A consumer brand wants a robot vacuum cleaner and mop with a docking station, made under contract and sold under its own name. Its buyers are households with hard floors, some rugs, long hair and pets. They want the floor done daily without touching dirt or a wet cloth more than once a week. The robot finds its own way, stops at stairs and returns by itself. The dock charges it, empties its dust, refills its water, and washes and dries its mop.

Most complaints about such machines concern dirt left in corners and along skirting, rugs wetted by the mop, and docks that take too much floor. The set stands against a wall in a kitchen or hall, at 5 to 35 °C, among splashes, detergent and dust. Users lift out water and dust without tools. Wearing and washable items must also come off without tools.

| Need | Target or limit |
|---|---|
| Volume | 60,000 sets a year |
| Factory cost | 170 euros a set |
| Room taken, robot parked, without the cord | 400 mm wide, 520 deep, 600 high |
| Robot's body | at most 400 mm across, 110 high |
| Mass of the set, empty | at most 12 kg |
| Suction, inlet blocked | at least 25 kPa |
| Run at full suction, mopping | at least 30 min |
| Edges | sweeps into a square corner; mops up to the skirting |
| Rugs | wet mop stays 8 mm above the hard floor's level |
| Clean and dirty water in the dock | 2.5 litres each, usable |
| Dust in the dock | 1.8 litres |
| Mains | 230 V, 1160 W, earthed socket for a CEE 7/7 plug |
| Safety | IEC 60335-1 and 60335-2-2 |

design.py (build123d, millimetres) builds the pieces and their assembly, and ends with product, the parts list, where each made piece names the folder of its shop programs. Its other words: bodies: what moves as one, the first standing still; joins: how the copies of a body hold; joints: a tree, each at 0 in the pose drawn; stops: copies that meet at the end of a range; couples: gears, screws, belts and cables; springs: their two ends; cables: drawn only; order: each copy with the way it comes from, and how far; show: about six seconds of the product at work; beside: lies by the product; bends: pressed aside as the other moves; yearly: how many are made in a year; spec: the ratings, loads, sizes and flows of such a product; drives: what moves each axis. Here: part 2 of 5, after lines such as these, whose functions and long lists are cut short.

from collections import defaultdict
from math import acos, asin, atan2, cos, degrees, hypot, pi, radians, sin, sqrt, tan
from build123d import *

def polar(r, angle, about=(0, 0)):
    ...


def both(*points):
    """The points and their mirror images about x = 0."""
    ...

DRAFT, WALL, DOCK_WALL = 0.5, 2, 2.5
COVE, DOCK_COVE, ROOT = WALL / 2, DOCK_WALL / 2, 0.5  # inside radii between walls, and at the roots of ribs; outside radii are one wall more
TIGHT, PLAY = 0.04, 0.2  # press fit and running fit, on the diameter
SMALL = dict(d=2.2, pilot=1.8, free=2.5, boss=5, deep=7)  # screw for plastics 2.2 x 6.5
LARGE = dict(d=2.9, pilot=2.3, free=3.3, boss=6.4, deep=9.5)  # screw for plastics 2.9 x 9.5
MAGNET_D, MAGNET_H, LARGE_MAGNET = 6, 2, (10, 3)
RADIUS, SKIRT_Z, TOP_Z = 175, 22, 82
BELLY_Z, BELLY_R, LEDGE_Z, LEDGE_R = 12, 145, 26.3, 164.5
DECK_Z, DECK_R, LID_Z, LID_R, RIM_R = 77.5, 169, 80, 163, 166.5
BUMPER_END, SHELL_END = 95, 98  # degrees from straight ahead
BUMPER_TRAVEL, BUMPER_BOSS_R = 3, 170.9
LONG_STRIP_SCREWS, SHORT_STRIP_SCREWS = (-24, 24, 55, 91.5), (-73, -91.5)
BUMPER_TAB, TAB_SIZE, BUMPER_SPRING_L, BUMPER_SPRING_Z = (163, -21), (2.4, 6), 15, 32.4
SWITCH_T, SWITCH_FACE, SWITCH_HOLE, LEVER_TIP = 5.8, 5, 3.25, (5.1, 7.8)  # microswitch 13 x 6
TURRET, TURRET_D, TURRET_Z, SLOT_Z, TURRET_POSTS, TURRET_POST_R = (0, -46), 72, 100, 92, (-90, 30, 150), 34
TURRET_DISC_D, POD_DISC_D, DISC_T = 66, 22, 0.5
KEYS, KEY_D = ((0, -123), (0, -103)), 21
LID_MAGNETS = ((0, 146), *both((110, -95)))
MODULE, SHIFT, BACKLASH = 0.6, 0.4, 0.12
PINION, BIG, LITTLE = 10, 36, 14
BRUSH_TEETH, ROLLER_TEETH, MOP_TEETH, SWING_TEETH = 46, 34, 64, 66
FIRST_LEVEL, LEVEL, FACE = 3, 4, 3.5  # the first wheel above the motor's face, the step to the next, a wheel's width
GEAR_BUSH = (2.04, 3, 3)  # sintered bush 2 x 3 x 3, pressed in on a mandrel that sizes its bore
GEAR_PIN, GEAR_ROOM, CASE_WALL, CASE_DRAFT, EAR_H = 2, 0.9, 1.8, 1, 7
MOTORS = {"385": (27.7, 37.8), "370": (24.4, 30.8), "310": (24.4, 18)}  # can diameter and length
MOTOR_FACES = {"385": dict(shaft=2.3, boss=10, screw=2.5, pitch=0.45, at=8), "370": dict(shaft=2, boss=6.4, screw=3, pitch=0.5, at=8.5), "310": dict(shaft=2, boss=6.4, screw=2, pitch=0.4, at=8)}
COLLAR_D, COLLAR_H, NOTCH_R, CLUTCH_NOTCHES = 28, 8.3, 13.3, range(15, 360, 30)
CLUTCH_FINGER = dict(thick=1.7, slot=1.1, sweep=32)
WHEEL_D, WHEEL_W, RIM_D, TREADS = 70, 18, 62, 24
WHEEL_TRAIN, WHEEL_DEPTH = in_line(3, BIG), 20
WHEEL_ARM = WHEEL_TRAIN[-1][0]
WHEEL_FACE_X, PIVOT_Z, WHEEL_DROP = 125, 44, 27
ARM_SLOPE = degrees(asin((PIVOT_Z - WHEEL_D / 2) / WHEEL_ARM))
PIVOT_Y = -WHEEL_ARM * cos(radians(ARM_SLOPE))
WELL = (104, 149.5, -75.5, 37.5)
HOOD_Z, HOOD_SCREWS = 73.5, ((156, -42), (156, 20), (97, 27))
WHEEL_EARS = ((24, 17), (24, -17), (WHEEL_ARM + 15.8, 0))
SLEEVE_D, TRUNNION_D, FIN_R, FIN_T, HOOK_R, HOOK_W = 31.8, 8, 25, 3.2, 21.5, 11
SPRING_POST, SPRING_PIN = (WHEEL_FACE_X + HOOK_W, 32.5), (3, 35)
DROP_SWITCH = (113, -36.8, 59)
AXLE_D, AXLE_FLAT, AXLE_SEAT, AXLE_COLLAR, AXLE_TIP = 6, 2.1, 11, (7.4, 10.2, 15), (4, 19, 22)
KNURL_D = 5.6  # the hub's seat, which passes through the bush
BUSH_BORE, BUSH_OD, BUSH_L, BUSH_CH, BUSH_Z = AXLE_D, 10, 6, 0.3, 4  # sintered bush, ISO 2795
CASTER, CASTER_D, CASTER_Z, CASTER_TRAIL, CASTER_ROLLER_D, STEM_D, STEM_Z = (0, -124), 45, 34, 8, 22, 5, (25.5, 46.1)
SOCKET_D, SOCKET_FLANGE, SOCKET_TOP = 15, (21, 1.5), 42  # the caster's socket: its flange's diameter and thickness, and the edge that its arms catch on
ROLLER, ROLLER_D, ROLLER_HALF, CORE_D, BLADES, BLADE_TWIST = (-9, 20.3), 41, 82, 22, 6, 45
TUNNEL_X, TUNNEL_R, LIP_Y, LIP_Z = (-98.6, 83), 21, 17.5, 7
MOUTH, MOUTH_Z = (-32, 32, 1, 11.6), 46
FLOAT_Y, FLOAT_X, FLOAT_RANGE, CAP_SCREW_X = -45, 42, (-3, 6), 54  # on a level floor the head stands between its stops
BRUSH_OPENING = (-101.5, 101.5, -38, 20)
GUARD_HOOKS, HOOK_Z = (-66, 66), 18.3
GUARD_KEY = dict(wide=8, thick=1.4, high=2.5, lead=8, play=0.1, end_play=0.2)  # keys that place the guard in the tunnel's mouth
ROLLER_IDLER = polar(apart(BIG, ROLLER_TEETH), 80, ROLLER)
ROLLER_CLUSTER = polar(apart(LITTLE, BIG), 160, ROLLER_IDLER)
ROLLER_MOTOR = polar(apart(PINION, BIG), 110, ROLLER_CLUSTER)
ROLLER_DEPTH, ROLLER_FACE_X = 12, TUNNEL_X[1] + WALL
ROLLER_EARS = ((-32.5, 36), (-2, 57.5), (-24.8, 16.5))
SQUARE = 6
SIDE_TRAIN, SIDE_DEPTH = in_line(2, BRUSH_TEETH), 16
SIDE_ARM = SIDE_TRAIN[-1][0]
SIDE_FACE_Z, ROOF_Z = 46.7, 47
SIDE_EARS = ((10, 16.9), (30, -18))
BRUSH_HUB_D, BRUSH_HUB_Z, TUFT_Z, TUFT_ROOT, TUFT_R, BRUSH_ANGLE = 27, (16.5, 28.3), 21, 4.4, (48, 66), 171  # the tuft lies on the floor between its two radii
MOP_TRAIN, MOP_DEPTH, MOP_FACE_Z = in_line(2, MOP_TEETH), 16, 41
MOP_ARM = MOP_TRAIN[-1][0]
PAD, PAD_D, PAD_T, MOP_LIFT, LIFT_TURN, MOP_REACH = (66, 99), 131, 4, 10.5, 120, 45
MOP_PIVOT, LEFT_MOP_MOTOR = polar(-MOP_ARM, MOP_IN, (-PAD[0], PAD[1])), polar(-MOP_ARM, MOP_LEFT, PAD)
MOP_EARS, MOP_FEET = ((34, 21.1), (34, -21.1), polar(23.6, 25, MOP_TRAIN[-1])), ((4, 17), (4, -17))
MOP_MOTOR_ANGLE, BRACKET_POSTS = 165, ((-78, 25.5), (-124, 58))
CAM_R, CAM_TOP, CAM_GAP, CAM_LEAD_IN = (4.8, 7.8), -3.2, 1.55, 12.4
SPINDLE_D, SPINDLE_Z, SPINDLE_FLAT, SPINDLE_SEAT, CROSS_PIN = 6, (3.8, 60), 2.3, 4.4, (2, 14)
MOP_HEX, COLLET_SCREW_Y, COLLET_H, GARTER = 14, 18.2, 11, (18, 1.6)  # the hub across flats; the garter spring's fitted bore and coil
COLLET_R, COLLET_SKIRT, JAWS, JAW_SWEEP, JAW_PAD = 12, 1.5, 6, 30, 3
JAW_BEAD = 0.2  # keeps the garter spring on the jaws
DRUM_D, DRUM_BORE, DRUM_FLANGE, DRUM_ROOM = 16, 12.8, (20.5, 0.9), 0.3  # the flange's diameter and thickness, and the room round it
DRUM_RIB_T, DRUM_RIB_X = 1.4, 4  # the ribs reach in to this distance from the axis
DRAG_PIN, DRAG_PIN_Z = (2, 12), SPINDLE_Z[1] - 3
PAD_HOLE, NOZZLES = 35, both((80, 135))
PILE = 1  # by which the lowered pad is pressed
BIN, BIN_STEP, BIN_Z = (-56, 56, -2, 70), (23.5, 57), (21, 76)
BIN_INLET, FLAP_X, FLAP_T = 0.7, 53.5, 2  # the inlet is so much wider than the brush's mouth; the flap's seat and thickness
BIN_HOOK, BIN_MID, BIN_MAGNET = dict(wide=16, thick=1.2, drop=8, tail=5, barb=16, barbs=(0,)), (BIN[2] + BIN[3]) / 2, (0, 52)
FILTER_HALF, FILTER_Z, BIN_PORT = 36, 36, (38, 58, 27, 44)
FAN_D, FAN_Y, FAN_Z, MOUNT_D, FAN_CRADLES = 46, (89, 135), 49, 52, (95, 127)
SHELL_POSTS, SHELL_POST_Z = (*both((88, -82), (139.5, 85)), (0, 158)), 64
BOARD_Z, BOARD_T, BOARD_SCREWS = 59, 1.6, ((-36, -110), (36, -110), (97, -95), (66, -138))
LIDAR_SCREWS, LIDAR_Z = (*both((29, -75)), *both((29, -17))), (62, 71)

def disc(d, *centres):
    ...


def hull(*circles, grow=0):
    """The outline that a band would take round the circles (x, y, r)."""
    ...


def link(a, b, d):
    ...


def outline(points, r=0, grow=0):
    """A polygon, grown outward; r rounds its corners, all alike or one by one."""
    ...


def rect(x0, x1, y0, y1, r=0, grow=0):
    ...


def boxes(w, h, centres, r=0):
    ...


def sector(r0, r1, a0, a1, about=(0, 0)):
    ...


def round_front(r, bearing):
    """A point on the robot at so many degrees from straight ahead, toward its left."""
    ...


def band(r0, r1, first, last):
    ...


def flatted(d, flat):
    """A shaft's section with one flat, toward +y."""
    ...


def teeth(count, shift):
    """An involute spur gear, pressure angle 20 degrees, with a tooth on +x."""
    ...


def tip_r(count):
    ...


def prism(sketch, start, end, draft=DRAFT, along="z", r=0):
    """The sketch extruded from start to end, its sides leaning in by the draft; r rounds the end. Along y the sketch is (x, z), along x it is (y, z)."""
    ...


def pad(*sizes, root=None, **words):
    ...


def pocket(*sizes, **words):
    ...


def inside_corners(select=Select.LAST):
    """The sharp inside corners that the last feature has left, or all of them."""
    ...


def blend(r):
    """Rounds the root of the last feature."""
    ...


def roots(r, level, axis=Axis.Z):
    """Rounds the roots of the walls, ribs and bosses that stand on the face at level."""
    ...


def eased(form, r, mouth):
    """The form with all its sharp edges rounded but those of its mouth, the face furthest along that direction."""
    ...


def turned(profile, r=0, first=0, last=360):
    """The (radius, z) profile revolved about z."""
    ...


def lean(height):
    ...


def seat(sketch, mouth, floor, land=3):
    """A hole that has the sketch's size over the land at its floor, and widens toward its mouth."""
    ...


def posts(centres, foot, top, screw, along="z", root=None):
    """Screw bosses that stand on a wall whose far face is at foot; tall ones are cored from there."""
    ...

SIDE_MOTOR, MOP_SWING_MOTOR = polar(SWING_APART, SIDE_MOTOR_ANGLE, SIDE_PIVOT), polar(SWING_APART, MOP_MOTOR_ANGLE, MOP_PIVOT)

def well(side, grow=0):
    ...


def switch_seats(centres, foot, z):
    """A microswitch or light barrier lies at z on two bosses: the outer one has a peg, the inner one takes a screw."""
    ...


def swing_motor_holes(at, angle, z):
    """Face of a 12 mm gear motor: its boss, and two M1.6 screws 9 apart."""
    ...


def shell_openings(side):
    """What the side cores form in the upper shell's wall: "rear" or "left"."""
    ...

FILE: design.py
def make_upper_shell():
    deck, top = DECK_Z + WALL, RADIUS - lean(TOP_Z - SKIRT_Z)
    turret_feet = [polar(TURRET_POST_R, a, TURRET) for a in TURRET_POSTS]
    with BuildPart() as shell:
        pad(disc(2 * DECK_R), deck, DECK_Z, 0)
        pocket(band(165, 175, -17.5, 17.5) + disc(14, *[round_front(BUMPER_BOSS_R + 1, a) for a in (*LONG_STRIP_SCREWS, *SHORT_STRIP_SCREWS)]), deck, DECK_Z, 0)
        add(turned([(RADIUS, SKIRT_Z), (top, TOP_Z - 0.5), (RIM_R + 3, TOP_Z - 0.5), (LID_R + 1.5, deck), (LID_R + 1.5, DECK_Z), (top - WALL, DECK_Z), (RADIUS - WALL, SKIRT_Z)],
                   [0, 2, 0, 0, 0, COVE, 0], SHELL_END - 90, 270 - SHELL_END))
        # bin well, bosses and fan cradles
        pad(rect(*BIN, 5, 0.5 + WALL), DECK_Z, DECK_Z - 3, 0)
        posts(SHELL_POSTS, deck, SHELL_POST_Z, LARGE)
        posts(LIDAR_SCREWS, deck, LIDAR_Z[1], SMALL)
        pad(disc(MAGNET_D + 6, *LID_MAGNETS), DECK_Z, DECK_Z - 3.5)
        pad(boxes(MOUNT_D + 6, 2.4, [(0, y) for y in FAN_CRADLES]), DECK_Z, FAN_Z + 8)
        roots(ROOT, DECK_Z)
        for side in (1, -1):  # the wall steps in behind the bumper's ends
            step = [round_front(r, side * a) for r, a in ((166.9, 94.4), (168.1, 94.4), (168.6, 97.6), (173.6, SHELL_END + 0.2), (173.5, SHELL_END + 0.65), (167.3, 98.1))]
            pad(outline(step, [0, 0, COVE, 0, 0, 0]), LEDGE_Z + WALL + 0.5, DECK_Z, -DRAFT)
        pocket(disc(MOUNT_D - 0.4, (0, FAN_Z)), FAN_CRADLES[0] - 2, FAN_CRADLES[1] + 2, 0, "y")
        pocket(disc(MAGNET_D + 3.3, *LID_MAGNETS), deck, DECK_Z, 0)
        pocket(disc(MAGNET_D + 0.1, *LID_MAGNETS), DECK_Z, DECK_Z - MAGNET_H, 0)
        pocket(rect(*BIN, 5, 0.5), DECK_Z - 3, deck, -DRAFT)
        pocket(boxes(6.6, BIN_HOOK["wide"] + 6, both((BIN[1], BIN_MID)), 1), DECK_Z - 3, deck, -DRAFT)
        pocket(disc(63, TURRET) + disc(SMALL["free"], *turret_feet) + link(*KEYS, KEY_D - 0.3), deck, DECK_Z, 0)  # it grips the key pad
        add([shell_openings("rear"), shell_openings("left")], mode=Mode.SUBTRACT)
    return shell.part


def make_top_lid():
    with BuildPart() as lid:
        add(turned([(0, LID_Z), (LID_R, LID_Z), (LID_R, TOP_Z), (0, TOP_Z)], [0, 0, 1.2, 0]))
        pad(disc(MAGNET_D + 3, *LID_MAGNETS), LID_Z, DECK_Z, 0)
        pocket(disc(MAGNET_D + 0.1, *LID_MAGNETS), DECK_Z, DECK_Z + MAGNET_H, 0)
        add(Pos(*TURRET) * turned([(0, LID_Z), (40.5, LID_Z), (40.5, LID_Z + 0.8), (42, TOP_Z), (0, TOP_Z)]), mode=Mode.SUBTRACT)
        pocket(link(*KEYS, KEY_D + 0.4), TOP_Z, LID_Z, 0)
        pocket(link((-12, LID_R + 2), (12, LID_R + 2), 16), TOP_Z, LID_Z, 0)  # finger notch
    return lid.part


def make_key_pad():
    with BuildPart() as keys:
        pad(link(*KEYS, KEY_D), DECK_Z, TOP_Z, 0)
        pad(link(*KEYS, KEY_D + 5), DECK_Z, DECK_Z - 1.2, 0)
        pocket(link(*KEYS, KEY_D - 3), DECK_Z - 1.2, TOP_Z - 1.8)
        pad(disc(4.4, *KEYS), TOP_Z - 1.8, BOARD_Z + BOARD_T + 7)
        pocket(disc(9, *KEYS), TOP_Z, TOP_Z - 0.3, 0)
        pocket(boxes(KEY_D + 1, 0.6, [(0, (KEYS[0][1] + KEYS[1][1]) / 2)]), TOP_Z, TOP_Z - 0.5, 0)  # parts the two keys
    return keys.part


def make_turret_cover():
    r, foot = TURRET_D / 2, DECK_Z + WALL
    with BuildPart() as cover:
        add(turned([(0, TURRET_Z), (r - 0.1, TURRET_Z), (r, SLOT_Z), (r - WALL, SLOT_Z), (r - WALL - 0.1, TURRET_Z - WALL), (0, TURRET_Z - WALL)], [0, 1.5, 0, 0, COVE, 0]))
        add(turned([(r + 0.6, foot), (40, foot), (40, foot + 1.4), (r + 0.6, foot + 1.4)]))
        for angle in TURRET_POSTS:
            add(Rot(0, 0, angle) * prism(rect(r - 4, r + 2, -2, 2, 1.6), foot, TURRET_Z - WALL, -DRAFT) & prism(disc(TURRET_D + 0.06), SLOT_Z, foot, -DRAFT))
            add(Rot(0, 0, angle) * prism(rect(r - 4.1, r - 1, -2.1, 2.1, (1.6, 0, 0, 1.6)), SLOT_Z, TURRET_Z - WALL, -DRAFT))
            pad(Rot(0, 0, angle) * rect(r - 0.5, r + 1, -1.9, 1.9), foot, foot + 1.4, 0)
        pocket(disc(TURRET_DISC_D + 0.3), TURRET_Z, TURRET_Z - DISC_T, 0)
        pocket(disc(SMALL["pilot"], *[polar(TURRET_POST_R, a) for a in TURRET_POSTS]), foot, foot + 14)
    return cover.part


def trim_disc(d):
    with BuildPart() as trim:
        pad(disc(d), 0, DISC_T, 0)
    return trim.part


def make_turret_disc():
    return trim_disc(TURRET_DISC_D)


def make_pod_disc():
    return trim_disc(POD_DISC_D)


ROBOT_CONTACT = dict(t=0.4, half=5.75, high=10, tab=4, leg=5, radius=0.4)


def make_robot_contact():  # a plate on the rear wall with two solder tabs through it
    t, half, high, tab, leg, radius = ROBOT_CONTACT.values()
    with BuildPart() as contact:
        section = [(-half - t / 2, leg), (-half - t / 2, 0), (half + t / 2, 0), (half + t / 2, leg), (half - t / 2, leg), (half - t / 2, t), (-half + t / 2, t), (-half + t / 2, leg)]
        pad(outline(section, [0, radius + t, radius + t, 0, 0, radius, radius, 0]), -tab / 2, tab / 2, 0, "y")
        pad(rect(-half + 1.2, half - 1.2, -high / 2, high / 2), 0, t, 0)
    return contact.part


# ================================================================ gears and gear cases
def level(k):
    return FIRST_LEVEL + k * LEVEL


def make_motor_pinion(kind="385"):
    with BuildPart() as pinion:
        pad(teeth(PINION, SHIFT), FIRST_LEVEL - 0.5, FIRST_LEVEL + FACE + 0.3, 0)
        pocket(disc(MOTOR_FACES[kind]["shaft"] - 0.03), 0, 10, 0)  # pressed on the shaft's knurl
    return pinion.part


def make_small_pinion():
    return make_motor_pinion("370")


def make_cluster_gear():
    with BuildPart() as gear:
        pad(teeth(BIG, -SHIFT), 0, FACE, 0)
        pad(teeth(LITTLE, SHIFT), FACE, 2 * LEVEL, 0)
        pocket(disc(16.5) - disc(6), 0, 1.6, 0)
        pocket(disc(GEAR_PIN + 0.12), 0, 2 * LEVEL, 0)
    return gear.part


def make_steel_cluster_gear():
    """The wheel's last stage carries too much for plastic teeth; this gear runs on two bronze bushes."""
    with BuildPart() as gear:
        pad(teeth(BIG, -SHIFT), 0, FACE, 0)
        pad(teeth(LITTLE, SHIFT), FACE, 2 * LEVEL, 0)
        pocket(disc(GEAR_BUSH[1] - TIGHT), 0, 2 * LEVEL, 0)
    return gear.part


def make_idler_gear():
    with BuildPart() as gear:
        pad(teeth(BIG, -SHIFT), 0, FACE, 0)
        pad(disc(8.2), FACE, LEVEL, 0)
        pocket(disc(16.5) - disc(6), 0, 1.6, 0)
        pocket(disc(GEAR_PIN + 0.12), 0, LEVEL, 0)
    return gear.part


def clutch_vees(angles, apex):
    return Sketch([(Rot(0, 0, a) * outline([(apex, 0), (apex + 1.5, -1.5), (apex + 1.5, 1.5)])).face() for a in angles])


def make_swing_gear():
    """A slip clutch: three sprung fingers lie in the notches of a case's collar, and ratchet at 0.5 to 0.7 N m if the arm is hit.
    The arm then finds its place again against its stop."""
    (thick, slot, sweep_by), bore, noses = CLUTCH_FINGER.values(), (COLLAR_D + PLAY) / 2, CLUTCH_NOTCHES[::4]
    with BuildPart() as gear:
        pad(teeth(SWING_TEETH, -SHIFT), 0, 4, 0)
        pad(disc(2 * (bore + thick)), 4, 5.8, 0)
        pocket(disc(2 * bore), 0, 5.8, 0)
        pad(clutch_vees(noses, NOTCH_R - TIGHT) - disc(2 * NOTCH_R + 0.4), 0, 5.8, 0)
        for a in noses:
            pocket(sector(bore + thick, bore + thick + slot, a - sweep_by, a + 8) + sector(bore - 1, bore + thick + slot, a + 8, a + 12), 0, 5.8, 0)
    return gear.part


def make_swing_pinion():
    with BuildPart() as pinion:
        pad(teeth(LITTLE, SHIFT), 0, 4.2, 0)
        pocket(flatted(3 + 2 * TIGHT, 1 + TIGHT), 0, 4.2, 0)  # the flat drives; retaining compound holds it on
    return pinion.part


def case_outline(circles, ears=()):
    walls = hull(*circles, grow=GEAR_ROOM + CASE_WALL)
    return walls + disc(SMALL["boss"], *ears) if ears else walls


def gear_case(kind, circles, ears, pins, depth, motor=(0, 0), across=90, ear_h=EAR_H):
    """The half that carries the motor: pins are (centre, level of that gear's underside)."""
    pad(case_outline(circles), depth, 0, CASE_DRAFT)
    pad(disc(SMALL["boss"], *ears), depth, depth - ear_h)
    pocket(hull(*circles, grow=GEAR_ROOM), depth, WALL, CASE_DRAFT, r=CASE_WALL / 2)
    pocket(disc(SMALL["pilot"], *ears), depth, depth - ear_h)
    for at, z in pins:
        pad(disc(5, at), z - 0.15, WALL, -DRAFT)
        blend(ROOT)
        seat(disc(GEAR_PIN + 0.02, at), z, 1)
    face = MOTOR_FACES[kind]
    pocket(disc(face["boss"] + 0.1, motor) + disc(face["screw"] + 0.3, *[polar(way * face["at"], across, motor) for way in (1, -1)]), 0, WALL, 0)


def gear_cover(circles, ears, pins, depth):
    """The lid: pins are (centre, level of that gear's top)."""
    pad(case_outline(circles, ears), depth, depth + WALL, 0)
    pocket(disc(SMALL["free"], *ears), depth, depth + WALL, 0)
    for at, z in pins:
        pad(disc(5, at), z + 0.15, depth, -DRAFT)
        seat(disc(GEAR_PIN + 0.03, at), z, depth + 1.1, 0)


def case_pins(train, top=False):
    return [(at, level(k + 2 * top)) for k, at in enumerate(train[1:-1])]


def motor_seat(kind, deep):
    add(eased(prism(disc(MOTORS[kind][0] + 0.2), 0, -deep, -CASE_DRAFT), CASE_WALL / 2, (0, 0, -1)), mode=Mode.SUBTRACT)


def motor_collar(notches_from):
    pad(disc(COLLAR_D + 0.05 + 4 * lean(notches_from)), 0, -COLLAR_H, CASE_DRAFT)
    motor_seat("370", COLLAR_H)
    pocket(clutch_vees(CLUTCH_NOTCHES, NOTCH_R), -notches_from, -COLLAR_H, -DRAFT)


# ---------------------------------------------------------------- wheel units
WHEEL_CASE = ((0, 0, 14), (WHEEL_ARM, 0, tip_r(BIG) + 0.2))
SLEEVE_L = WHEEL_FACE_X - WELL[0] + 3

def wheel_arm(up):
    axle = WHEEL_TRAIN[-1]
    with BuildPart() as arm:
        gear_case("385", WHEEL_CASE, WHEEL_EARS, case_pins(WHEEL_TRAIN), WHEEL_DEPTH)
        pad(disc(SLEEVE_D + 0.7), 0, -SLEEVE_L, CASE_DRAFT)
        motor_seat("385", SLEEVE_L)
        # the fin carries the spring, meets both stops and works the drop switch
        pad(hull((0, up * (SLEEVE_D / 2 + 0.6), FIN_T / 2 + 0.2), (0, up * (FIN_R - FIN_T / 2), FIN_T / 2 + 0.2)), WHEEL_DEPTH, WELL[0] - WHEEL_FACE_X + 0.3)
        add(hook_hole(up), mode=Mode.SUBTRACT)
        pad(disc(13.4, axle), WALL, BUSH_Z + BUSH_L)
        blend(ROOT)
        pad(disc(20, axle) - disc(17, axle), 0, -3, 1)  # keeps hair from the bush
        blend(ROOT)
        seat(disc(BUSH_OD - TIGHT, axle), BUSH_Z + BUSH_L, BUSH_Z, 4)
        pocket(disc(BUSH_OD - 1.6, axle), BUSH_Z, 0)
    return arm.part


def hook_hole(up, reach=3):
    return prism(disc(2.2, (up * HOOK_R, HOOK_W)), -reach, 3, 0, "x")


def make_left_wheel_arm():
    return wheel_arm(1)


def make_right_wheel_arm():
    return wheel_arm(-1)


def make_wheel_arm_cover():
    top, axle = WHEEL_DEPTH + WALL, WHEEL_TRAIN[-1]
    with BuildPart() as cover:
        gear_cover(WHEEL_CASE, WHEEL_EARS, case_pins(WHEEL_TRAIN, True), WHEEL_DEPTH)
        pad(disc(TRUNNION_D + 3), top, WELL[1] - WHEEL_FACE_X - 0.1, 1)
        pad(disc(TRUNNION_D), WELL[1] - WHEEL_FACE_X - 0.1, WELL[1] - WHEEL_FACE_X + 2.6, 0)
        pocket(disc(TRUNNION_D - 3), WHEEL_DEPTH, top + 3.5)
        pad(disc(8, axle), AXLE_TIP[1] + 0.15, top + 1.5)
        seat(disc(AXLE_TIP[0] + 0.1, axle), AXLE_TIP[1], AXLE_TIP[2] + 0.3, 0)
    return cover.part


def make_axle_gear():
    with BuildPart() as gear:
        pad(teeth(BIG, -SHIFT), level(3), level(4), 0)
        pocket(flatted(AXLE_D + 2 * TIGHT, AXLE_FLAT + 0.06), level(3), level(4), 0)
    return gear.part


def axle_profile():
    """(radius, z) from the wheel's end to the tip; the journal is f7 for a 6 mm bush."""
    r, (collar, z0, z1), (tip, z2, z3) = (AXLE_D - TIGHT) / 2, AXLE_COLLAR, AXLE_TIP
    knurl = KNURL_D / 2
    return [(knurl - 0.4, -AXLE_SEAT), (knurl, 0.4 - AXLE_SEAT), (knurl, 0), (r, 0.4), (r, z0), (collar / 2, z0), (collar / 2, z1), (r, z1), (r, z2 - 0.3), (r - 0.3, z2), (tip / 2, z2), (tip / 2, z3 - 0.3), (tip / 2 - 0.3, z3)]


AXLE_FLATS = ((-AXLE_SEAT, -0.2), (AXLE_COLLAR[2], AXLE_TIP[1]))


def make_wheel_axle():
    with BuildPart() as axle:
        add(turned([(0, -AXLE_SEAT), *axle_profile(), (0, AXLE_TIP[2])]))
        for ends in AXLE_FLATS:
            pocket(rect(-4, 4, AXLE_FLAT, 4), *ends, 0)
    return axle.part


WHEEL_MID = -1 - WHEEL_W / 2


def wheel_rim():
    """What the tyre is moulded on; the ridge keys it."""
    with BuildPart(mode=Mode.PRIVATE) as rim:
        for way in (1, -1):
            pad(disc(RIM_D), WHEEL_MID, WHEEL_MID + way * WHEEL_W / 2, 1)
            pad(disc(RIM_D + 2), WHEEL_MID, WHEEL_MID + way, 10)
        fillet(inside_corners(Select.ALL), ROOT)
    return rim.part


def make_wheel_hub():
    mid = WHEEL_MID
    with BuildPart() as hub:
        add(wheel_rim())
        for way, boss in ((1, -0.2), (-1, -AXLE_SEAT - 2)):
            pocket(disc(RIM_D - 4.4), mid + way * WHEEL_W / 2, mid + way, 1, r=COVE)
            pad(disc(11), mid, boss)
            blend(COVE)
        pad(Sketch([(Rot(0, 0, 60 * k) * rect(4.6, RIM_D / 2 - 1.5, -0.7, 0.7)).face() for k in range(6)]), mid + 1, -4)
        blend(ROOT)
        seat(flatted(KNURL_D - 2 * TIGHT, AXLE_FLAT - TIGHT / 2), -0.2, -AXLE_SEAT - 0.3, 6)
    return hub.part


def make_tyre():
    mid = WHEEL_MID
    with BuildPart() as tyre:
        for way in (1, -1):
            face = mid + way * WHEEL_W / 2
            pad(disc(WHEEL_D), mid, face)
            with BuildSketch(mode=Mode.PRIVATE) as grooves:
                with PolarLocations(WHEEL_D / 2, TREADS, (2 + way) * 90 / TREADS):
                    Rectangle(3, 2.6)
            pocket(grooves.sketch, face, mid)
        add(wheel_rim(), mode=Mode.SUBTRACT)
    return tyre.part


def fin_stop(angle):
    """Where the fin's tip stands along y, with the arm so far down."""
    return PIVOT_Y + (FIN_R - FIN_T / 2) * sin(radians(ARM_SLOPE + angle))


def wheel_hood(side):
    roof, x = HOOD_Z - WALL, side * (WHEEL_FACE_X + 17)
    ears = [(side * ex, ey) for ex, ey in HOOD_SCREWS]
    with BuildPart() as hood:
        pad(well(side, WALL), PIVOT_Z, HOOD_Z)
        fillet(hood.faces().sort_by(Axis.Z)[-1].edges(), COVE + WALL)
        for ex, ey in ears:
            pad(link((ex, ey), (side * (WELL[1] if abs(ex) > WELL[1] else WELL[0]), ey), 8), PIVOT_Z, PIVOT_Z + WALL, 0)
        finger = BUMPER_TAB[1] + (TAB_SIZE[1] + BUMPER_SPRING_L) / 2  # keeps the bumper's spring in its cage
        pad(rect(side * (WELL[1] + 1), side * (BUMPER_TAB[0] + 2), finger - 3, finger + 3), PIVOT_Z, PIVOT_Z + WALL, 0)
        pad(boxes(WALL, 6, [(side * BUMPER_TAB[0], finger)]), PIVOT_Z, BUMPER_SPRING_Z + BUMPER_SPRING["outer"] / 2 + 0.4)
        pocket(well(side), PIVOT_Z, roof, r=COVE)
        pocket(disc(LARGE["free"], *ears), PIVOT_Z, PIVOT_Z + WALL, 0)
        pocket(disc(SLEEVE_D + 0.3, (PIVOT_Y, PIVOT_Z)), side * (WELL[0] - 4), side * (WELL[0] + 1), 0, "x")
        pocket(disc(TRUNNION_D + PLAY, (PIVOT_Y, PIVOT_Z)), side * (WELL[1] - 1), side * (WELL[1] + 4), 0, "x")
        pad(rect(x - 1.2, x + 1.2, WELL[2] - 0.5, fin_stop(0) - FIN_T / 2 - 0.56), roof, PIVOT_Z + 21)
        pad(rect(x - 1.2, x + 1.2, fin_stop(WHEEL_DROP) + FIN_T / 2 + 0.2, fin_stop(WHEEL_DROP) + 10), roof, PIVOT_Z + 17)
        switch_seats([(side * DROP_SWITCH[0], DROP_SWITCH[1])], roof, DROP_SWITCH[2] + SWITCH_T)
        pocket(disc(7, (side * DROP_SWITCH[0], DROP_SWITCH[1] + 10)), roof, HOOD_Z, 0)  # for the switch's lead
        pocket(disc(SPRING_PIN[0] + PLAY, (side * SPRING_POST[0], SPRING_POST[1])), roof, HOOD_Z, 0)
    return hood.part


def make_left_wheel_hood():
    return wheel_hood(1)


def make_right_wheel_hood():
    return wheel_hood(-1)


def spring_tube(outer, wire, length):
    with BuildPart() as spring:
        pad(disc(outer) - disc(outer - 2 * wire), 0, length, 0)
    return spring.part


FIN_HOOK = Vector(0, PIVOT_Y, PIVOT_Z) + Vector(0, *polar(HOOK_R, 90 - ARM_SLOPE)) + Vector(0, FIN_T / 2 + 0.7, 0)
POST_HOOK = Vector(0, SPRING_POST[1] - SPRING_PIN[0] / 2 - 0.05, FIN_HOOK.Z)
SUSPENSION_SPRING = dict(outer=7.5, wire=1.1, length=round((POST_HOOK - FIN_HOOK).length, 1))
BUMPER_SPRING = dict(outer=8, wire=0.55, length=BUMPER_SPRING_L)


def make_suspension_spring():
    return spring_tube(**SUSPENSION_SPRING)


def make_bumper_spring():
    return spring_tube(**BUMPER_SPRING)


# ---------------------------------------------------------------- caster
def caster_bore(side):
    return prism(disc(3 - 2 * TIGHT, (CASTER_TRAIL, CASTER_ROLLER_D / 2)), side * 10, side * 24, -DRAFT, "x")


def make_caster_fork():
    r, rim = CASTER_D / 2, 30
    dome = turned([(0, 5.5), (r - 0.3, 5.5), (r, rim), (0, rim)], [0, 11, 0, 0])
    slot = (-10.3, 10.3, CASTER_TRAIL - 12, CASTER_TRAIL + 12)
    with BuildPart() as fork:
        add(dome)
        add(turned([(0, 7.5), (r - 2.3, 7.5), (r - 2, rim), (0, rim)], [0, 9, 0, 0]), mode=Mode.SUBTRACT)
        add(prism(rect(*slot, 5, 1.9), 5, STEM_Z[0] - 0.5) & dome)
        pad(disc(9.4), STEM_Z[0] - 2, CASTER_Z - SOCKET_FLANGE[1] - 0.05)
        pocket(rect(*slot, 5), 5, CASTER_ROLLER_D + 1)
        pocket(disc(STEM_D - TIGHT), CASTER_Z, STEM_Z[0] - 0.3, 0)
        add([caster_bore(1), caster_bore(-1)], mode=Mode.SUBTRACT)
    return fork.part


def make_caster_roller():
    r, half = CASTER_ROLLER_D / 2, 9.6
    with BuildPart() as roller:
        with BuildSketch(Plane.XZ):
            with BuildLine():
                ThreePointArc((r - 3, -half), (r, 0), (r - 3, half))
                Polyline((r - 3, half), (1.7, half), (1.58, 0), (1.7, -half), (r - 3, -half))
            make_face()
        revolve()
        for way in (1, -1):
            pocket(disc(13.4) - disc(6.4), way * half, way, 1)
    return roller.part


STEM_HEAD = (8, 1.6)


def stem_profile():
    r, (foot, neck), (head, high) = STEM_D / 2, STEM_Z, STEM_HEAD
    return [(0, foot), (r - 0.4, foot), (r, foot + 0.7), (r, neck), (head / 2, neck), (head / 2, neck + high - 0.3), (head / 2 - 0.3, neck + high), (0, neck + high)]


def make_caster_stem():
    with BuildPart() as stem:
        add(turned(stem_profile()))
    return stem.part


def make_caster_socket():
    """The caster's bearing, which two sprung arms hold in the chassis; a firm pull lets it go."""
    r, (flange, thick), edge, top, arms = SOCKET_D / 2, SOCKET_FLANGE, SOCKET_TOP, SOCKET_TOP + 1.8, (0, 180)
    barbed = turned([(0, edge - 0.35), (r - 0.3, edge - 0.35), (r + 0.5, edge + 0.45), (r + 0.5, edge + 0.7), (r - 0.2, edge + 1.7), (0, edge + 1.7)])
    with BuildPart() as socket:
        pad(disc(flange), CASTER_Z - thick, CASTER_Z, 0)
        pad(disc(SOCKET_D), CASTER_Z, top, 0)
        pad(disc(8.4), top, STEM_Z[1] - 0.05)
        add(prism(Sketch([sector(r - 1, r + 1, a - 20, a + 20).face() for a in arms]), edge - 1, top, 0) & barbed)
        pocket(Sketch([sector(4.4, r - 1.2, a - 30, a + 30).face() for a in arms]), top, CASTER_Z)
        pocket(Sketch([sector(5, r + 1, a + k - 5, a + k + 5).face() for a in arms for k in (29, -29)]), top, CASTER_Z)
        pocket(Sketch([sector(r + 0.05, r + 0.8, a - 21, a + 21).face() for a in arms]), CASTER_Z - thick, CASTER_Z, 0)  # windows under the barbs
        pocket(disc(STEM_D + PLAY), STEM_Z[1], CASTER_Z - thick, 0)
    return socket.part


# ---------------------------------------------------------------- roller
ROLLER_TRAIN = (ROLLER_MOTOR, ROLLER_CLUSTER, ROLLER_IDLER, ROLLER)
ROLLER_CASE = [(*at, tip_r(BIG) + 0.15 + (at == ROLLER_MOTOR) * 0.5) for at in ROLLER_TRAIN]
ROLLER_ACROSS = 20
BLOCK_X = (-91, -ROLLER_HALF - 0.3)


def make_roller_gear_case():
    with BuildPart() as case:
        gear_case("385", ROLLER_CASE, ROLLER_EARS, [(ROLLER_CLUSTER, level(0)), (ROLLER_IDLER, level(1))], ROLLER_DEPTH, ROLLER_MOTOR, ROLLER_ACROSS, ROLLER_DEPTH)
        pocket(disc(SMALL["pilot"], *ROLLER_EARS), 0, ROLLER_DEPTH / 2)
        pad(disc(15, ROLLER), level(1) - 0.15, WALL, -DRAFT)
        pad(disc(14.4, ROLLER), 0, -WALL, 0)
        pocket(disc(11.2, ROLLER), level(1), -WALL)
    return case.part


def make_roller_gear_cover():
    with BuildPart() as cover:
        gear_cover(ROLLER_CASE, ROLLER_EARS, [(ROLLER_CLUSTER, level(2)), (ROLLER_IDLER, level(2))], ROLLER_DEPTH)
        pad(disc(9, ROLLER), level(2) + 0.15, ROLLER_DEPTH, 0)
        pocket(disc(5.2, ROLLER), level(2), ROLLER_DEPTH + WALL, 0)
    return cover.part


def diamond(size):
    return Rot(0, 0, 45) * rect(-size / 2, size / 2, -size / 2, size / 2)


def make_roller_gear():
    with BuildPart() as gear:
        pad(teeth(ROLLER_TEETH, SHIFT), level(1), level(2), 0)
        pad(disc(11), level(1), -WALL - 0.6)
        pad(disc(5), level(2), ROLLER_DEPTH + WALL - 0.2, 0)
        pocket(diamond(SQUARE + 0.3), -WALL - 0.6, level(1))
        pocket(disc(2.4), level(1), ROLLER_DEPTH + WALL, 0)
    return gear.part


def make_roller_core():
    """Along x about its own axis: a rod cored out from both sides into a spine and ribs."""
    cells = [(x, way * (CORE_D / 4 + 1.4)) for x in range(9 - ROLLER_HALF, ROLLER_HALF, 16) for way in (1, -1)]
    with BuildPart() as core:
        pad(disc(CORE_D), -ROLLER_HALF, ROLLER_HALF, 0, "x")
        add(prism(rect(-ROLLER_HALF, ROLLER_HALF, -20, 20), 0, 12) + prism(rect(-ROLLER_HALF, ROLLER_HALF, -20, 20), 0, -12), mode=Mode.INTERSECT)
        for way in (1, -1):
            pocket(boxes(14, CORE_D / 2 + 1, [(x + 1, y) for x, y in cells], COVE + 0.2), way * 12, way, r=COVE)
        pad(diamond(SQUARE), ROLLER_HALF - 1, ROLLER_HALF + 7, 0, "x")
        pad(disc(4), 1 - ROLLER_HALF, BLOCK_X[0] + 2.3, 0, "x")
    return core.part


def make_roller_sleeve():
    """Along z about its own axis: rubber blades in a chevron, which leads hair to the middle."""
    half = ROLLER_HALF - 0.5
    with BuildSketch() as section:
        Circle(CORE_D / 2 + 1.6)
        with PolarLocations(CORE_D / 2, BLADES):
            Rectangle((ROLLER_D - CORE_D) / 2 - 0.1, 1.8, align=(Align.MIN, Align.CENTER))
    with BuildPart() as sleeve:
        add(Solid.extrude_linear_with_rotation(section.face(), (0, 0, 0), (0, 0, half), BLADE_TWIST))
        mirror(about=Plane.XY)
        pocket(disc(CORE_D - 0.8), -half, half, 0)  # stretched on to the core
    return sleeve.part


def end_cap(inset):
    """The tunnel's section, down to the guard."""
    r, low = TUNNEL_R - 0.2 - inset, LIP_Z - ROLLER[1] + 0.05 + inset
    return (disc(2 * r) & rect(-r, r, 0, r + 1)) + rect(-r, r, low, 0)


def make_roller_bearing():
    with BuildPart() as block:
        pad(end_cap(0), 0, -5)
        pocket(end_cap(1.6), -5, -1.8)
        pad(disc(8), -1.8, BLOCK_X[0] - BLOCK_X[1])
        pocket(disc(4.3), 0, BLOCK_X[0] - BLOCK_X[1] + 1.8)
    return block.part


def tunnel(r, x0, x1):
    y, z = ROLLER
    return prism(disc(2 * r, ROLLER), x0, x1, 0, "x") & prism(rect(x0, x1, y - 30, y + 30), z, z + 30)


def brush_frame_holes(reach):
    return prism(disc(14.5, ROLLER) + disc(SMALL["free"], *ROLLER_EARS[:2]), reach, TUNNEL_X[1] - 1, 0, "x")


def make_brush_frame():
    (y, z), (x0, x1), r = ROLLER, TUNNEL_X, TUNNEL_R
    plate = [(-36.5, z), (-36.5, 39), (-14, 42), (-4, 62), (4.5, 62), (13, 30), (13, z)]
    with BuildPart() as frame:
        add(tunnel(r + WALL, x0 - WALL, x1 + 1))
        pad(rect(x0 - WALL, x1 + WALL, y - r - WALL, y + r + WALL), z, LIP_Z)
        pad(rect(*MOUTH, 2, WALL), z + 4, MOUTH_Z)
        add(prism(outline(plate), x1 - 2, x1 + WALL, 0, "x") & prism(rect(x1 - 0.4, x1 + 10, -60, 40), z, 70))
        for side in (1, -1):
            pad(outline([(FLOAT_Y - 8, z - 3), (y - r - 1, z - 3), (y - r - 1, z + 3), (FLOAT_Y - 8, z + 3)], [0.3, 0, 0, 2]), side * (FLOAT_X - 3), side * FLOAT_X, 0, "x")
            pad(disc(5, (FLOAT_Y, z)), side * FLOAT_X, side * (FLOAT_X + 5.5), 0, "x")
            pad(rect(side * 44, side * 52, y + r + 1, BRUSH_OPENING[3] + WALL), HOOK_Z, z, 0)  # rests on the chassis
        for x in GUARD_HOOKS:
            pad(rect(x - 5, x + 5, y - r - WALL - 0.7, y + r + WALL + 0.7), HOOK_Z, z, 0)
        add(eased(tunnel(r, x0, x1) + prism(rect(x0, x1, y - r, y + r), z, LIP_Z, -DRAFT), COVE, (0, 0, -1)), mode=Mode.SUBTRACT)
        pocket(rect(*MOUTH, 2), z, MOUTH_Z)
        add(brush_frame_holes(x1 + 3), mode=Mode.SUBTRACT)
    return frame.part


def make_brush_guard():
    (y, z), (x0, x1), r = ROLLER, TUNNEL_X, TUNNEL_R + WALL
    with BuildPart() as guard:
        pad(outline([(y - r - 3.4, LIP_Z), (y - r - 3.4, LIP_Z - 1), (y - r + 2, LIP_Z - 2.4), (y + r - 2, LIP_Z - 2.4), (y + r + 3.4, LIP_Z - 1), (y + r + 3.4, LIP_Z)]), x0 - WALL, x1 + WALL, 0, "x")
        pocket(rect(-ROLLER_HALF - 0.5, ROLLER_HALF + 0.5, y - 16.5, y + LIP_Y, (2, 2, 0, 0)), LIP_Z, 0, 0)
        for x in GUARD_HOOKS:
            for way in (1, -1):
                hook = [(r + 0.95, LIP_Z), (r + 2.4, LIP_Z), (r + 2.1, z + 2.8), (r + 1.1, z + 2.8), (r + 0.15, z + 0.95), (r + 0.15, z + 0.65), (r + 0.8, z)]  # a firm pull lets it go
                add(prism(outline([(y + way * u, v) for u, v in hook]), x - 4, x + 4, 0, "x") & prism(rect(x - 4, x + 4, -60, 40), LIP_Z, 30))
                pocket(rect(x - 4.2, x + 4.2, y + way * (r - 0.6), y + way * (r + 0.95)), LIP_Z, 0, 0)
        pad(rect(BLOCK_X[0] - 1.9, BLOCK_X[0] - 0.05, y - 4, y + 4), LIP_Z, z + 3)  # keeps the roller in its socket
        wide, thick, high, lead, play, end_play = GUARD_KEY.values()
        keys = boxes(wide, thick, [(x, y + way * (TUNNEL_R - play - thick / 2)) for x in GUARD_HOOKS for way in (1, -1)])
        pad(keys + boxes(thick, 2 * wide, [(x0 + end_play + thick / 2, y)]), LIP_Z, LIP_Z + high, lead)  # they take the floor's drag and the roller's thrust off the hooks
    return guard.part


def make_brush_lip():
    """Wipes the floor behind the roller, so that dirt is thrown up and not out."""
    with BuildPart() as lip:
        pad(rect(-ROLLER_HALF, ROLLER_HALF, 0, LIP_Z, 0.5), 0, 1, 0)
    return lip.part


def make_pivot_cap():
    with BuildPart() as cap:
        pad(rect(FLOAT_X + 0.2, FLOAT_X + 6.5, -4.5, 4.5, 1), 0, 4.4)
        pad(rect(FLOAT_X + 3, CAP_SCREW_X + 3.5, -3.5, 3.5, 1), 0, WALL, 0)
        pocket(disc(5.2), FLOAT_X, FLOAT_X + 5.8, 0, "x")
        pocket(disc(SMALL["free"], (CAP_SCREW_X, 0)), 0, WALL, 0)
    return cap.part


BELLOWS_FLANGE, BELLOWS_COLLAR, BELLOWS_FOLD = BIN_STEP[1] - 0.8, WALL - 0.22, 4.5
BELLOWS_CREST = (MOUTH_Z + BELLOWS_FLANGE) / 2


def bellows_fold(grow):
    slope = degrees(atan2(BELLOWS_FOLD, BELLOWS_CREST - MOUTH_Z))
    return [prism(rect(*MOUTH, 2, BELLOWS_COLLAR + BELLOWS_FOLD + grow), BELLOWS_CREST, end, slope) for end in (MOUTH_Z, BELLOWS_FLANGE)]


def bellows_bore():
    return prism(rect(*MOUTH, 2, BELLOWS_COLLAR), MOUTH_Z - 3, MOUTH_Z, 0) + bellows_fold(0) + prism(rect(*MOUTH, 2), BELLOWS_FLANGE, BELLOWS_FLANGE + 4.8, 2)


def make_duct_bellows():
    """One fold, 0.6 thick, takes up the head's float; the spout stays in the bin's inlet when the head drops."""
    with BuildPart() as bellows:
        pad(rect(*MOUTH, 2, BELLOWS_COLLAR + 1.2), MOUTH_Z - 3, MOUTH_Z, 0)
        add(bellows_fold(0.8))
        pad(rect(*MOUTH, 2, BELLOWS_COLLAR + 0.9), BELLOWS_FLANGE, BELLOWS_FLANGE + 1, 0)
        pad(rect(*MOUTH, 2, BIN_INLET), BELLOWS_FLANGE + 1, BELLOWS_FLANGE + 4.8, 2)
        add(bellows_bore(), mode=Mode.SUBTRACT)
    return bellows.part


# ---------------------------------------------------------------- side arm
SIDE_CASE = ((0, 0, 12.3), (SIDE_ARM, 0, tip_r(BRUSH_TEETH) + 0.15))
BRUSH_SHAFT_END, BRUSH_CATCH = 29, 27  # the shaft's split end springs through the hub and catches under its shoulder


def make_side_arm():
    pod = SIDE_TRAIN[-1]
    with BuildPart() as arm:
        gear_case("310", SIDE_CASE, SIDE_EARS, case_pins(SIDE_TRAIN), SIDE_DEPTH)
        fillet(arm.faces().sort_by(Axis.Z)[0].outer_wire().edges(), 2.2)
        pad(sector(12, COLLAR_D / 2 + 0.15, 50, 310), 0, WALL, 0)  # the collar's foot
        motor_collar(ROOF_Z + WALL + 0.2 - SIDE_FACE_Z)
        pad(disc(8.6, pod), level(2) - 0.15, WALL, -DRAFT)
        pocket(disc(5.2, pod), level(2), WALL)
        pocket(disc(POD_DISC_D + 0.3, pod), 0, DISC_T, 0)
    return arm.part


def make_side_arm_cover():
    with BuildPart() as cover:
        gear_cover(SIDE_CASE, SIDE_EARS, case_pins(SIDE_TRAIN, True), SIDE_DEPTH)
        pad(disc(11, SIDE_TRAIN[-1]), level(3) + 0.15, SIDE_DEPTH, 0)
        pocket(disc(7.2, SIDE_TRAIN[-1]) + disc(4.3), level(3), SIDE_DEPTH + WALL, 0)
    return cover.part


def make_side_brush_gear():
    with BuildPart() as gear:
        pad(teeth(BRUSH_TEETH, -SHIFT), level(2), level(3), 0)
        pocket(disc(22.5) - disc(10), level(2), level(2) + 1.8, 0)
        pad(disc(5), level(2), level(2) - 5)
        pad(disc(7), level(3), SIDE_DEPTH + WALL + 0.4)
        pad(flatted(6, 2.2), SIDE_DEPTH + WALL, BRUSH_SHAFT_END)
        z = BRUSH_CATCH
        barbed = turned([(0, z - 0.1), (2.8, z - 0.1), (3.2, z + 0.3), (3.2, z + 0.6), (2.8, z + 1.8), (0, z + 1.8)])
        add(prism(boxes(2, 3.6, both((2.6, 0))), z - 1, BRUSH_SHAFT_END, 0) & barbed)
        pocket(rect(-1, 1, -4, 4), BRUSH_SHAFT_END, BRUSH_SHAFT_END - 9)  # parts the two sprung halves
        pocket(disc(2.4), level(2) - 5, level(3) - 0.5)
    return gear.part


def tuft_bore():
    return prism(disc(2.66, (0, TUFT_Z)), TUFT_ROOT, BRUSH_HUB_D / 2 + 1, -DRAFT, "x")


def make_side_brush_hub():
    (low, high), r, shoulder = BRUSH_HUB_Z, BRUSH_HUB_D / 2, SIDE_FACE_Z - BRUSH_CATCH
    bowl = turned([(0, low), (r - 0.2, low), (r, high), (0, high)], [0, 8, 0, 0])
    with BuildPart() as hub:
        add(bowl)
        add(turned([(0, low + 1.8), (r - 2, low + 1.8), (r - 1.8, high), (0, high)], [0, 6.2, 0, 0]), mode=Mode.SUBTRACT)
        pad(disc(9), high - 0.05, low + 1, -DRAFT)  # bears on the shaft's collar
        add(prism(rect(0, r, -2.2, 2.2), low, TUFT_Z + 2.4) & bowl)
        pocket(Rot(0, 0, 180) * flatted(6.1, 2.25), high, low + 1)
        pocket(disc(7), low, shoulder)  # room for the shaft's barbs
        add(tuft_bore(), mode=Mode.SUBTRACT)
    return hub.part


def make_bristle_tuft():
    with BuildPart() as tuft:
        with BuildLine(Plane.XZ) as path:
            FilletPolyline((TUFT_ROOT, TUFT_Z), (BRUSH_HUB_D / 2 + 2, TUFT_Z), (TUFT_R[0], 1.2), (TUFT_R[1], 1.2), radius=5)
        with BuildSketch(Plane(path.line @ 0, z_dir=path.line % 0)):
            Circle(1.3)
        sweep()
    return tuft.part


# ---------------------------------------------------------------- mop drives
MOP_CASE = ((0, 0, 12.3), (MOP_ARM, 0, tip_r(MOP_TEETH) + 0.05))
CAP_TOP, TOWER_TOP, SEAL_W = CAM_TOP - WALL, CAM_TOP - 2 * WALL - 0.2, 18.95
COLLET_SCREWS = [(MOP_ARM, way * COLLET_SCREW_Y) for way in (1, -1)]


def make_mop_case():
    out = MOP_TRAIN[-1]
    with BuildPart() as case:
        gear_case("370", MOP_CASE, (*MOP_EARS, *MOP_FEET), case_pins(MOP_TRAIN), MOP_DEPTH)
        pad(disc(21, out), 0, TOWER_TOP)
        pad(disc(SMALL["boss"], *COLLET_SCREWS), TOWER_TOP, 0, -DRAFT)
        roots(ROOT, 0)
        motor_collar(0)
        pocket(disc(SMALL["pilot"], *COLLET_SCREWS), TOWER_TOP, TOWER_TOP + SMALL["deep"])
        pocket(disc(17.4, out), WALL, TOWER_TOP + WALL, r=ROOT)
        pocket(disc(10.2, out), TOWER_TOP, TOWER_TOP + WALL, 0)
    return case.part


def make_mop_cover():
    out, floor = MOP_TRAIN[-1], MOP_DEPTH + WALL
    with BuildPart() as cover:
        gear_cover(MOP_CASE, MOP_EARS, case_pins(MOP_TRAIN, True), MOP_DEPTH)
        pocket(disc(8, *MOP_FEET), MOP_DEPTH, floor, 0)
        pad(disc(9.6), MOP_DEPTH, floor - 9.2)  # socket of the pivot pin
        pocket(disc(6.2), floor, floor - 7.6)
        pad(disc(13.4, out), level(3) + 0.15, MOP_DEPTH, 0)
        pad(disc(12, out), floor, SEAL_W + 2.2)
        pocket(disc(10.25, out), level(3), floor - 0.2, 1)
        pocket(disc(8.6, out), floor - 0.2, SEAL_W + 0.9, 1)  # seat of the O-ring 6 x 1.5, which keeps water from the gears
        pocket(disc(SPINDLE_D + 0.4, out), floor, SEAL_W + 3, 0)
    return cover.part


def above_helix(hand, start, gap):
    """All that lies on the motor's side of the cross pin's helical path, moved along z by gap."""
    first, sweep_by, rise = -20, LIFT_TURN + 40, MOP_LIFT / LIFT_TURN
    rails = [Edge.make_spline([(*polar(r, start + hand * (first + sweep_by * k / 16)), rise * (first + sweep_by * k / 16) + gap) for k in range(17)]) for r in (3.5, 9)]
    return Solid.extrude(Face.make_surface_from_curves(*rails), (0, 0, -25))


def cam_sector(hand, start, r0, r1, less=0):
    ends = sorted(start + hand * a for a in (less - CAM_LEAD_IN, LIFT_TURN + CAM_LEAD_IN - less))
    return sector(r0, r1, *ends)


def lift_sleeve(hand):
    """The mop's output gear. Turning forward, its two ramps run the dragged spindle down to their ends; turning back, up."""
    with BuildPart() as sleeve:
        pad(teeth(MOP_TEETH, -SHIFT), level(2), level(3), 0)
        pocket(disc(32.5), level(2), level(3) - WALL, 0)
        pad(disc(10), level(3), MOP_DEPTH + WALL - 0.4, 0)
        pad(disc(2 * CAM_R[1]) - disc(2 * CAM_R[0]), level(3) - WALL, CAM_TOP)
        for start in (0, 180):
            add(above_helix(hand, start, CAM_GAP) & prism(cam_sector(hand, start, 4, 8.5), level(3), CAM_TOP - 1, -DRAFT), mode=Mode.SUBTRACT)
        pocket(disc(SPINDLE_D + PLAY), level(2), MOP_DEPTH + WALL, 0)
    return sleeve.part


def lift_cap(hand):
    with BuildPart() as cap:
        pad(disc(2 * CAM_R[1]), CAM_TOP, CAP_TOP, 0)
        pad(disc(10), CAP_TOP, TOWER_TOP - 0.4, 0)
        for start in (0, 180):
            add(above_helix(hand, start, -CAM_GAP) & prism(cam_sector(hand, start, CAM_R[0], CAM_R[1] - 0.1, -0.6), CAM_TOP, level(3)))
        pocket(disc(SPINDLE_D + PLAY), CAM_TOP, TOWER_TOP - 1, 0)
    return cap.part


def make_left_lift_sleeve():
    return lift_sleeve(1)


def make_right_lift_sleeve():
    return lift_sleeve(-1)


def make_left_lift_cap():
    return lift_cap(1)


def make_right_lift_cap():
    return lift_cap(-1)


GARTER_Z, JAW_PAD_Z = COLLET_H - 1.8, COLLET_H - JAW_PAD
DRUM_H = DRAG_PIN_Z + MOP_LIFT + DRAG_PIN[0] - (MOP_FACE_Z - TOWER_TOP)


def drum_r(z):
    """The drum's drafted outside, which has its named size at the middle of the jaws' pads."""
    return DRUM_D / 2 - (z - JAW_PAD_Z - JAW_PAD / 2) * tan(radians(CASE_DRAFT))


def collet_bore():
    """The room for the drum and its flange, which narrows to the jaws' pads."""
    jaw, grip = GARTER[0] / 2, [(drum_r(z) - TIGHT / 2, z) for z in (JAW_PAD_Z, COLLET_H)]
    recess, deep = DRUM_FLANGE[0] / 2 + DRUM_ROOM, DRUM_FLANGE[1] + DRUM_ROOM
    return turned([(0, -COLLET_SKIRT), (recess + 0.4, -COLLET_SKIRT), (recess, 0.4 - COLLET_SKIRT), (recess, deep), (jaw + 0.25, deep),
                   (jaw + 0.1, JAW_PAD_Z - 1.2), *grip, (0, COLLET_H)])


def make_drag_collet():
    """Thin jaws, which a garter spring presses on the drag drum; the base holds the drum's flange down."""
    ears, jaw = [(0, y) for _, y in COLLET_SCREWS], GARTER[0] / 2
    groove = [(jaw + out, GARTER_Z + k * GARTER[1] / 4) for out, k in ((JAW_BEAD, -2), (0, -1), (0, 1), (JAW_BEAD, 2))]
    recess = DRUM_FLANGE[0] / 2 + DRUM_ROOM
    gaps = [sector(DRUM_BORE / 2, recess, 360 / JAWS * k + JAW_SWEEP / 2, 360 / JAWS * (k + 1) - JAW_SWEEP / 2).face() for k in range(JAWS)]
    with BuildPart() as collet:
        pad(hull((0, 0, COLLET_R), *[(*at, 3) for at in ears]), 0, WALL, 0)
        pad(disc(2 * COLLET_R - 0.4), 0, -COLLET_SKIRT)  # centres it on the case's tower
        add(turned([(0, WALL), (jaw + 1.15, WALL), (jaw + 1, GARTER_Z - GARTER[1] / 2), *groove, (jaw, COLLET_H), (0, COLLET_H)]))
        add(collet_bore(), mode=Mode.SUBTRACT)
        pocket(Sketch(gaps), WALL, COLLET_H, -DRAFT)
        pocket(disc(SMALL["free"], *ears), 0, WALL, 0)
    return collet.part


def make_drag_drum():
    """Brakes the spindle's turning but not its rise: the upper cross pin slides between two pairs of ribs. The ribs are greased; the outside runs dry."""
    r, (rim, foot), groove = DRUM_D / 2, DRUM_FLANGE, DRAG_PIN[0] + PLAY
    ribs = [rect(u * DRUM_RIB_X, u * r, v * groove / 2, v * (groove / 2 + DRUM_RIB_T)) for u in (1, -1) for v in (1, -1)]
    with BuildPart() as drum:
        pad(disc(rim), 0, foot, 0)
        pad(disc(2 * drum_r(foot)), foot, DRUM_H, CASE_DRAFT)
        blend(ROOT)
        chamfer(faces().sort_by(Axis.Z)[-1].edges(), 0.4)  # leads the jaws on
        pocket(disc(DRUM_BORE) - ribs, foot, DRUM_H, -DRAFT)
        pocket(disc(DRUM_BORE + 0.6), 0, foot, 0)  # clears the lift cap
    return drum.part


CROSS_PIN_Z = MOP_FACE_Z - MOP_LIFT


def spindle_profile():
    r, (foot, top) = SPINDLE_D / 2, SPINDLE_Z
    return [(r - 0.4, foot), (r, foot + 0.4), (r, top - 0.4), (r - 0.4, top)]


def make_mop_spindle():
    foot, top = SPINDLE_Z
    with BuildPart() as spindle:
        add(turned([(0, foot), *spindle_profile(), (0, top)]))
        pocket(rect(SPINDLE_FLAT, 4, -4, 4), foot, foot + SPINDLE_SEAT, 0)
        pocket(disc(CROSS_PIN[0], (0, CROSS_PIN_Z)) + disc(DRAG_PIN[0], (0, DRAG_PIN_Z)), -4, 4, 0, "x")
    return spindle.part


def hexagon(across):
    return outline([polar(across / sqrt(3), a) for a in range(0, 360, 60)], 1)


def make_mop_hub():
    """Takes the torque from the spindle's flat in steel, and gives it to the plate over six wide faces."""
    foot = SPINDLE_Z[0]
    with BuildPart() as hub:
        pad(hexagon(MOP_HEX), foot, foot + SPINDLE_SEAT, 0)
        pocket(Rot(0, 0, -90) * flatted(SPINDLE_D + 2 * TIGHT, SPINDLE_FLAT + TIGHT), foot, foot + SPINDLE_SEAT, 0)
    return hub.part


def make_mop_plate():
    foot = SPINDLE_Z[0]
    with BuildPart() as plate:
        pad(disc(PAD_D - 8), PAD_T, PAD_T + 1.6, 0)
        pad(disc(33), PAD_T, 0.6)
        blend(0.8)
        pocket(disc(29.8), PAD_T + 1.6, foot - MAGNET_H + 0.2, r=0.8)
        pad(hexagon(MOP_HEX + 4), 1, foot + SPINDLE_SEAT, root=foot - MAGNET_H + 0.2)
        for k in range(6):
            pad(Rot(0, 0, 60 * k) * rect(9, 15.5, -0.6, 0.6), 1.5, PAD_T + 1.6)
            pad(Rot(0, 0, 60 * k) * rect(15.5, 40, -0.6, 0.6), PAD_T + 1.6, PAD_T + 3, 0, root=PAD_T + 1.6)
        pocket(hexagon(MOP_HEX + PLAY), foot, foot + SPINDLE_SEAT - 1, -DRAFT)
        pocket(hexagon(MOP_HEX + PLAY + 0.06), foot + SPINDLE_SEAT - 1, foot + SPINDLE_SEAT, -30)
        pocket(disc(MAGNET_D + 0.1), foot, foot - MAGNET_H, 0)
        pocket(Sketch([sector(28, 52, 60 * k + 8, 60 * k + 52).face() for k in range(6)]), PAD_T, PAD_T + 1.6, 0)  # water drips through
    return plate.part


def make_mop_pad():
    with BuildPart() as cloth:
        pad(disc(PAD_D) - disc(PAD_HOLE), -PILE, PAD_T, 0)
    return cloth.part


def make_swing_bracket():
    with BuildPart() as bracket:
        pad(hull((*MOP_PIVOT, 18), *[(*at, 5) for at in BRACKET_POSTS], (*MOP_SWING_MOTOR, 9)), ROOF_Z, ROOF_Z + WALL, 0)
        pocket(well(-1, WALL + 0.5) + disc(10, (-HOOD_SCREWS[2][0], HOOD_SCREWS[2][1])), ROOF_Z, ROOF_Z + WALL, 0)
        pocket(disc(COLLAR_D + PLAY / 2, MOP_PIVOT) + disc(LARGE["free"], *BRACKET_POSTS), ROOF_Z, ROOF_Z + WALL, 0)
        swing_motor_holes(MOP_SWING_MOTOR, MOP_MOTOR_ANGLE, ROOF_Z)
    return bracket.part

# ================================================================ robot: bin, fan and water
def bin_port(reach):
    """The emptying port, and the recess that keeps its flap below the wall's face."""
    return prism(rect(*BIN_PORT, 3), FLAP_X, FLAP_X - 3, 0, "x") + prism(rect(*BIN_PORT, 1, 1.9), reach, FLAP_X, 0, "x")


def bin_inlet():
    return prism(rect(*MOUTH, 2, BIN_INLET), BIN_STEP[1], BIN_STEP[1] + 5 + ROOT)


def filter_window():
    return prism(rect(-FILTER_HALF - 0.4, FILTER_HALF + 0.4, BIN[3] - 4, BIN[3] + 1), BIN_Z[1], FILTER_Z)


def lugs(half, mid, top, hook):
    """What a lid's hooks catch under, on both sides of a vessel."""
    return prism(boxes(2, hook["wide"] + 2, both((half, mid))), top, top - hook["drop"])


def hook_slots(half, mid, top, hook):
    """The windows over the barbs, which the mould needs."""
    return prism(boxes(1, hook["barb"] + 0.4, both(*[(half + 0.7, mid + y) for y in hook["barbs"]])), top - hook["drop"] - 0.05, top + 6, -DRAFT)


def lid_hooks(half, mid, top, under, hook):
    """Two arms that hang from the lid's underside, beside their barbs' windows; a fingernail under the tail lets them go."""
    catch, out = top - hook["drop"] - 0.05, 1.2 + hook["thick"]
    section = [(1.2, under), (out + 0.1, under), (out - 0.1, catch - hook["tail"]), (1.4, catch - hook["tail"]), (1.2, catch - 2.4), (0.2, catch - 0.4), (0.2, catch), (1.2, catch)]
    for side in (1, -1):
        for points, y, wide in ((section[:4], 0, hook["wide"]), *[(section, y, hook["barb"]) for y in hook["barbs"]]):  # the plain arm, then its barbs
            ends = mid + y - wide / 2, mid + y + wide / 2
            add(prism(outline([(side * (half + u), z) for u, z in points]), *ends, 0, "y") & prism(rect(-100, 100, *ends), under, catch - hook["tail"] - 1))
    add(hook_slots(half, mid, top, hook), mode=Mode.SUBTRACT)


def make_dust_bin():
    (x0, x1, y0, y1), (step_y, step_z), (low, high) = BIN, BIN_STEP, BIN_Z

    def form(inset):
        """The box, stepped up over the roller."""
        step = [(y0 - 5, low), (step_y + inset + lean(step_z + inset - low), low), (step_y + inset, step_z + inset), (y0 - 5, step_z + inset)]
        return prism(rect(*BIN, 5, -inset), high, low + inset) - prism(outline(step, [0, 0, COVE + inset, 0]), x0 - 5, x1 + 5, 0, "x")

    with BuildPart() as box:
        add(form(0))
        fillet(faces().sort_by(Axis.Z)[0].edges(), COVE + WALL)  # also leads past the duct's gasket
        add(eased(form(WALL), COVE, (0, 0, 1)), mode=Mode.SUBTRACT)
        pad(rect(*MOUTH, (0, 0, 2, 2), BIN_INLET + 1.6), step_z + WALL, step_z + 5, 0)  # keeps dirt from falling back
        blend(ROOT)
        pad(rect(FLAP_X - 1.6, x1 - 1.5, BIN_PORT[0] - 6, BIN_PORT[1] + 6), low + WALL, BIN_PORT[3] + 4)
        blend(ROOT)
        # the filter slides down behind two ribs and a low wall
        for side in (1, -1):
            pad(outline([(side * (FILTER_HALF - 1), y1 - 10.5), (side * (FILTER_HALF + 5.5), y1 - 10.5), (side * (FILTER_HALF + 5.5), y1 - 1.4), (side * (FILTER_HALF + 3.2), y1 - 1.4),
                         (side * (FILTER_HALF + 3.2), y1 - 8.2), (side * (FILTER_HALF - 1), y1 - 8.2)]), low + WALL, high - 3)
        pad(rect(-FILTER_HALF - 4, FILTER_HALF + 4, y1 - 10.5, y1 - 8.2), low + WALL, FILTER_Z + 2)
        pad(disc(MAGNET_D + 3, BIN_MAGNET), low + WALL, low + MAGNET_H + 1.6)
        fillet(inside_corners(Select.ALL).filter_by_position(Axis.Y, BIN_MAGNET[1] - 5, y1).filter_by_position(Axis.X, -FILTER_HALF - 6, FILTER_HALF + 6), ROOT)
        add(lugs(x1, BIN_MID, high, BIN_HOOK))
        add(bin_inlet(), mode=Mode.SUBTRACT)
        add(filter_window(), mode=Mode.SUBTRACT)
        pocket(disc(MAGNET_D + 0.1, BIN_MAGNET), low, low + MAGNET_H, 0)
        add(bin_port(x1 + 1), mode=Mode.SUBTRACT)
    return box.part


BIN_OPENING = (BIN[0] + 2.6, BIN[1] - 2.6, BIN[2] + 2.6, BIN[3] - 8.6)  # inside the gasket, which also lies on the filter
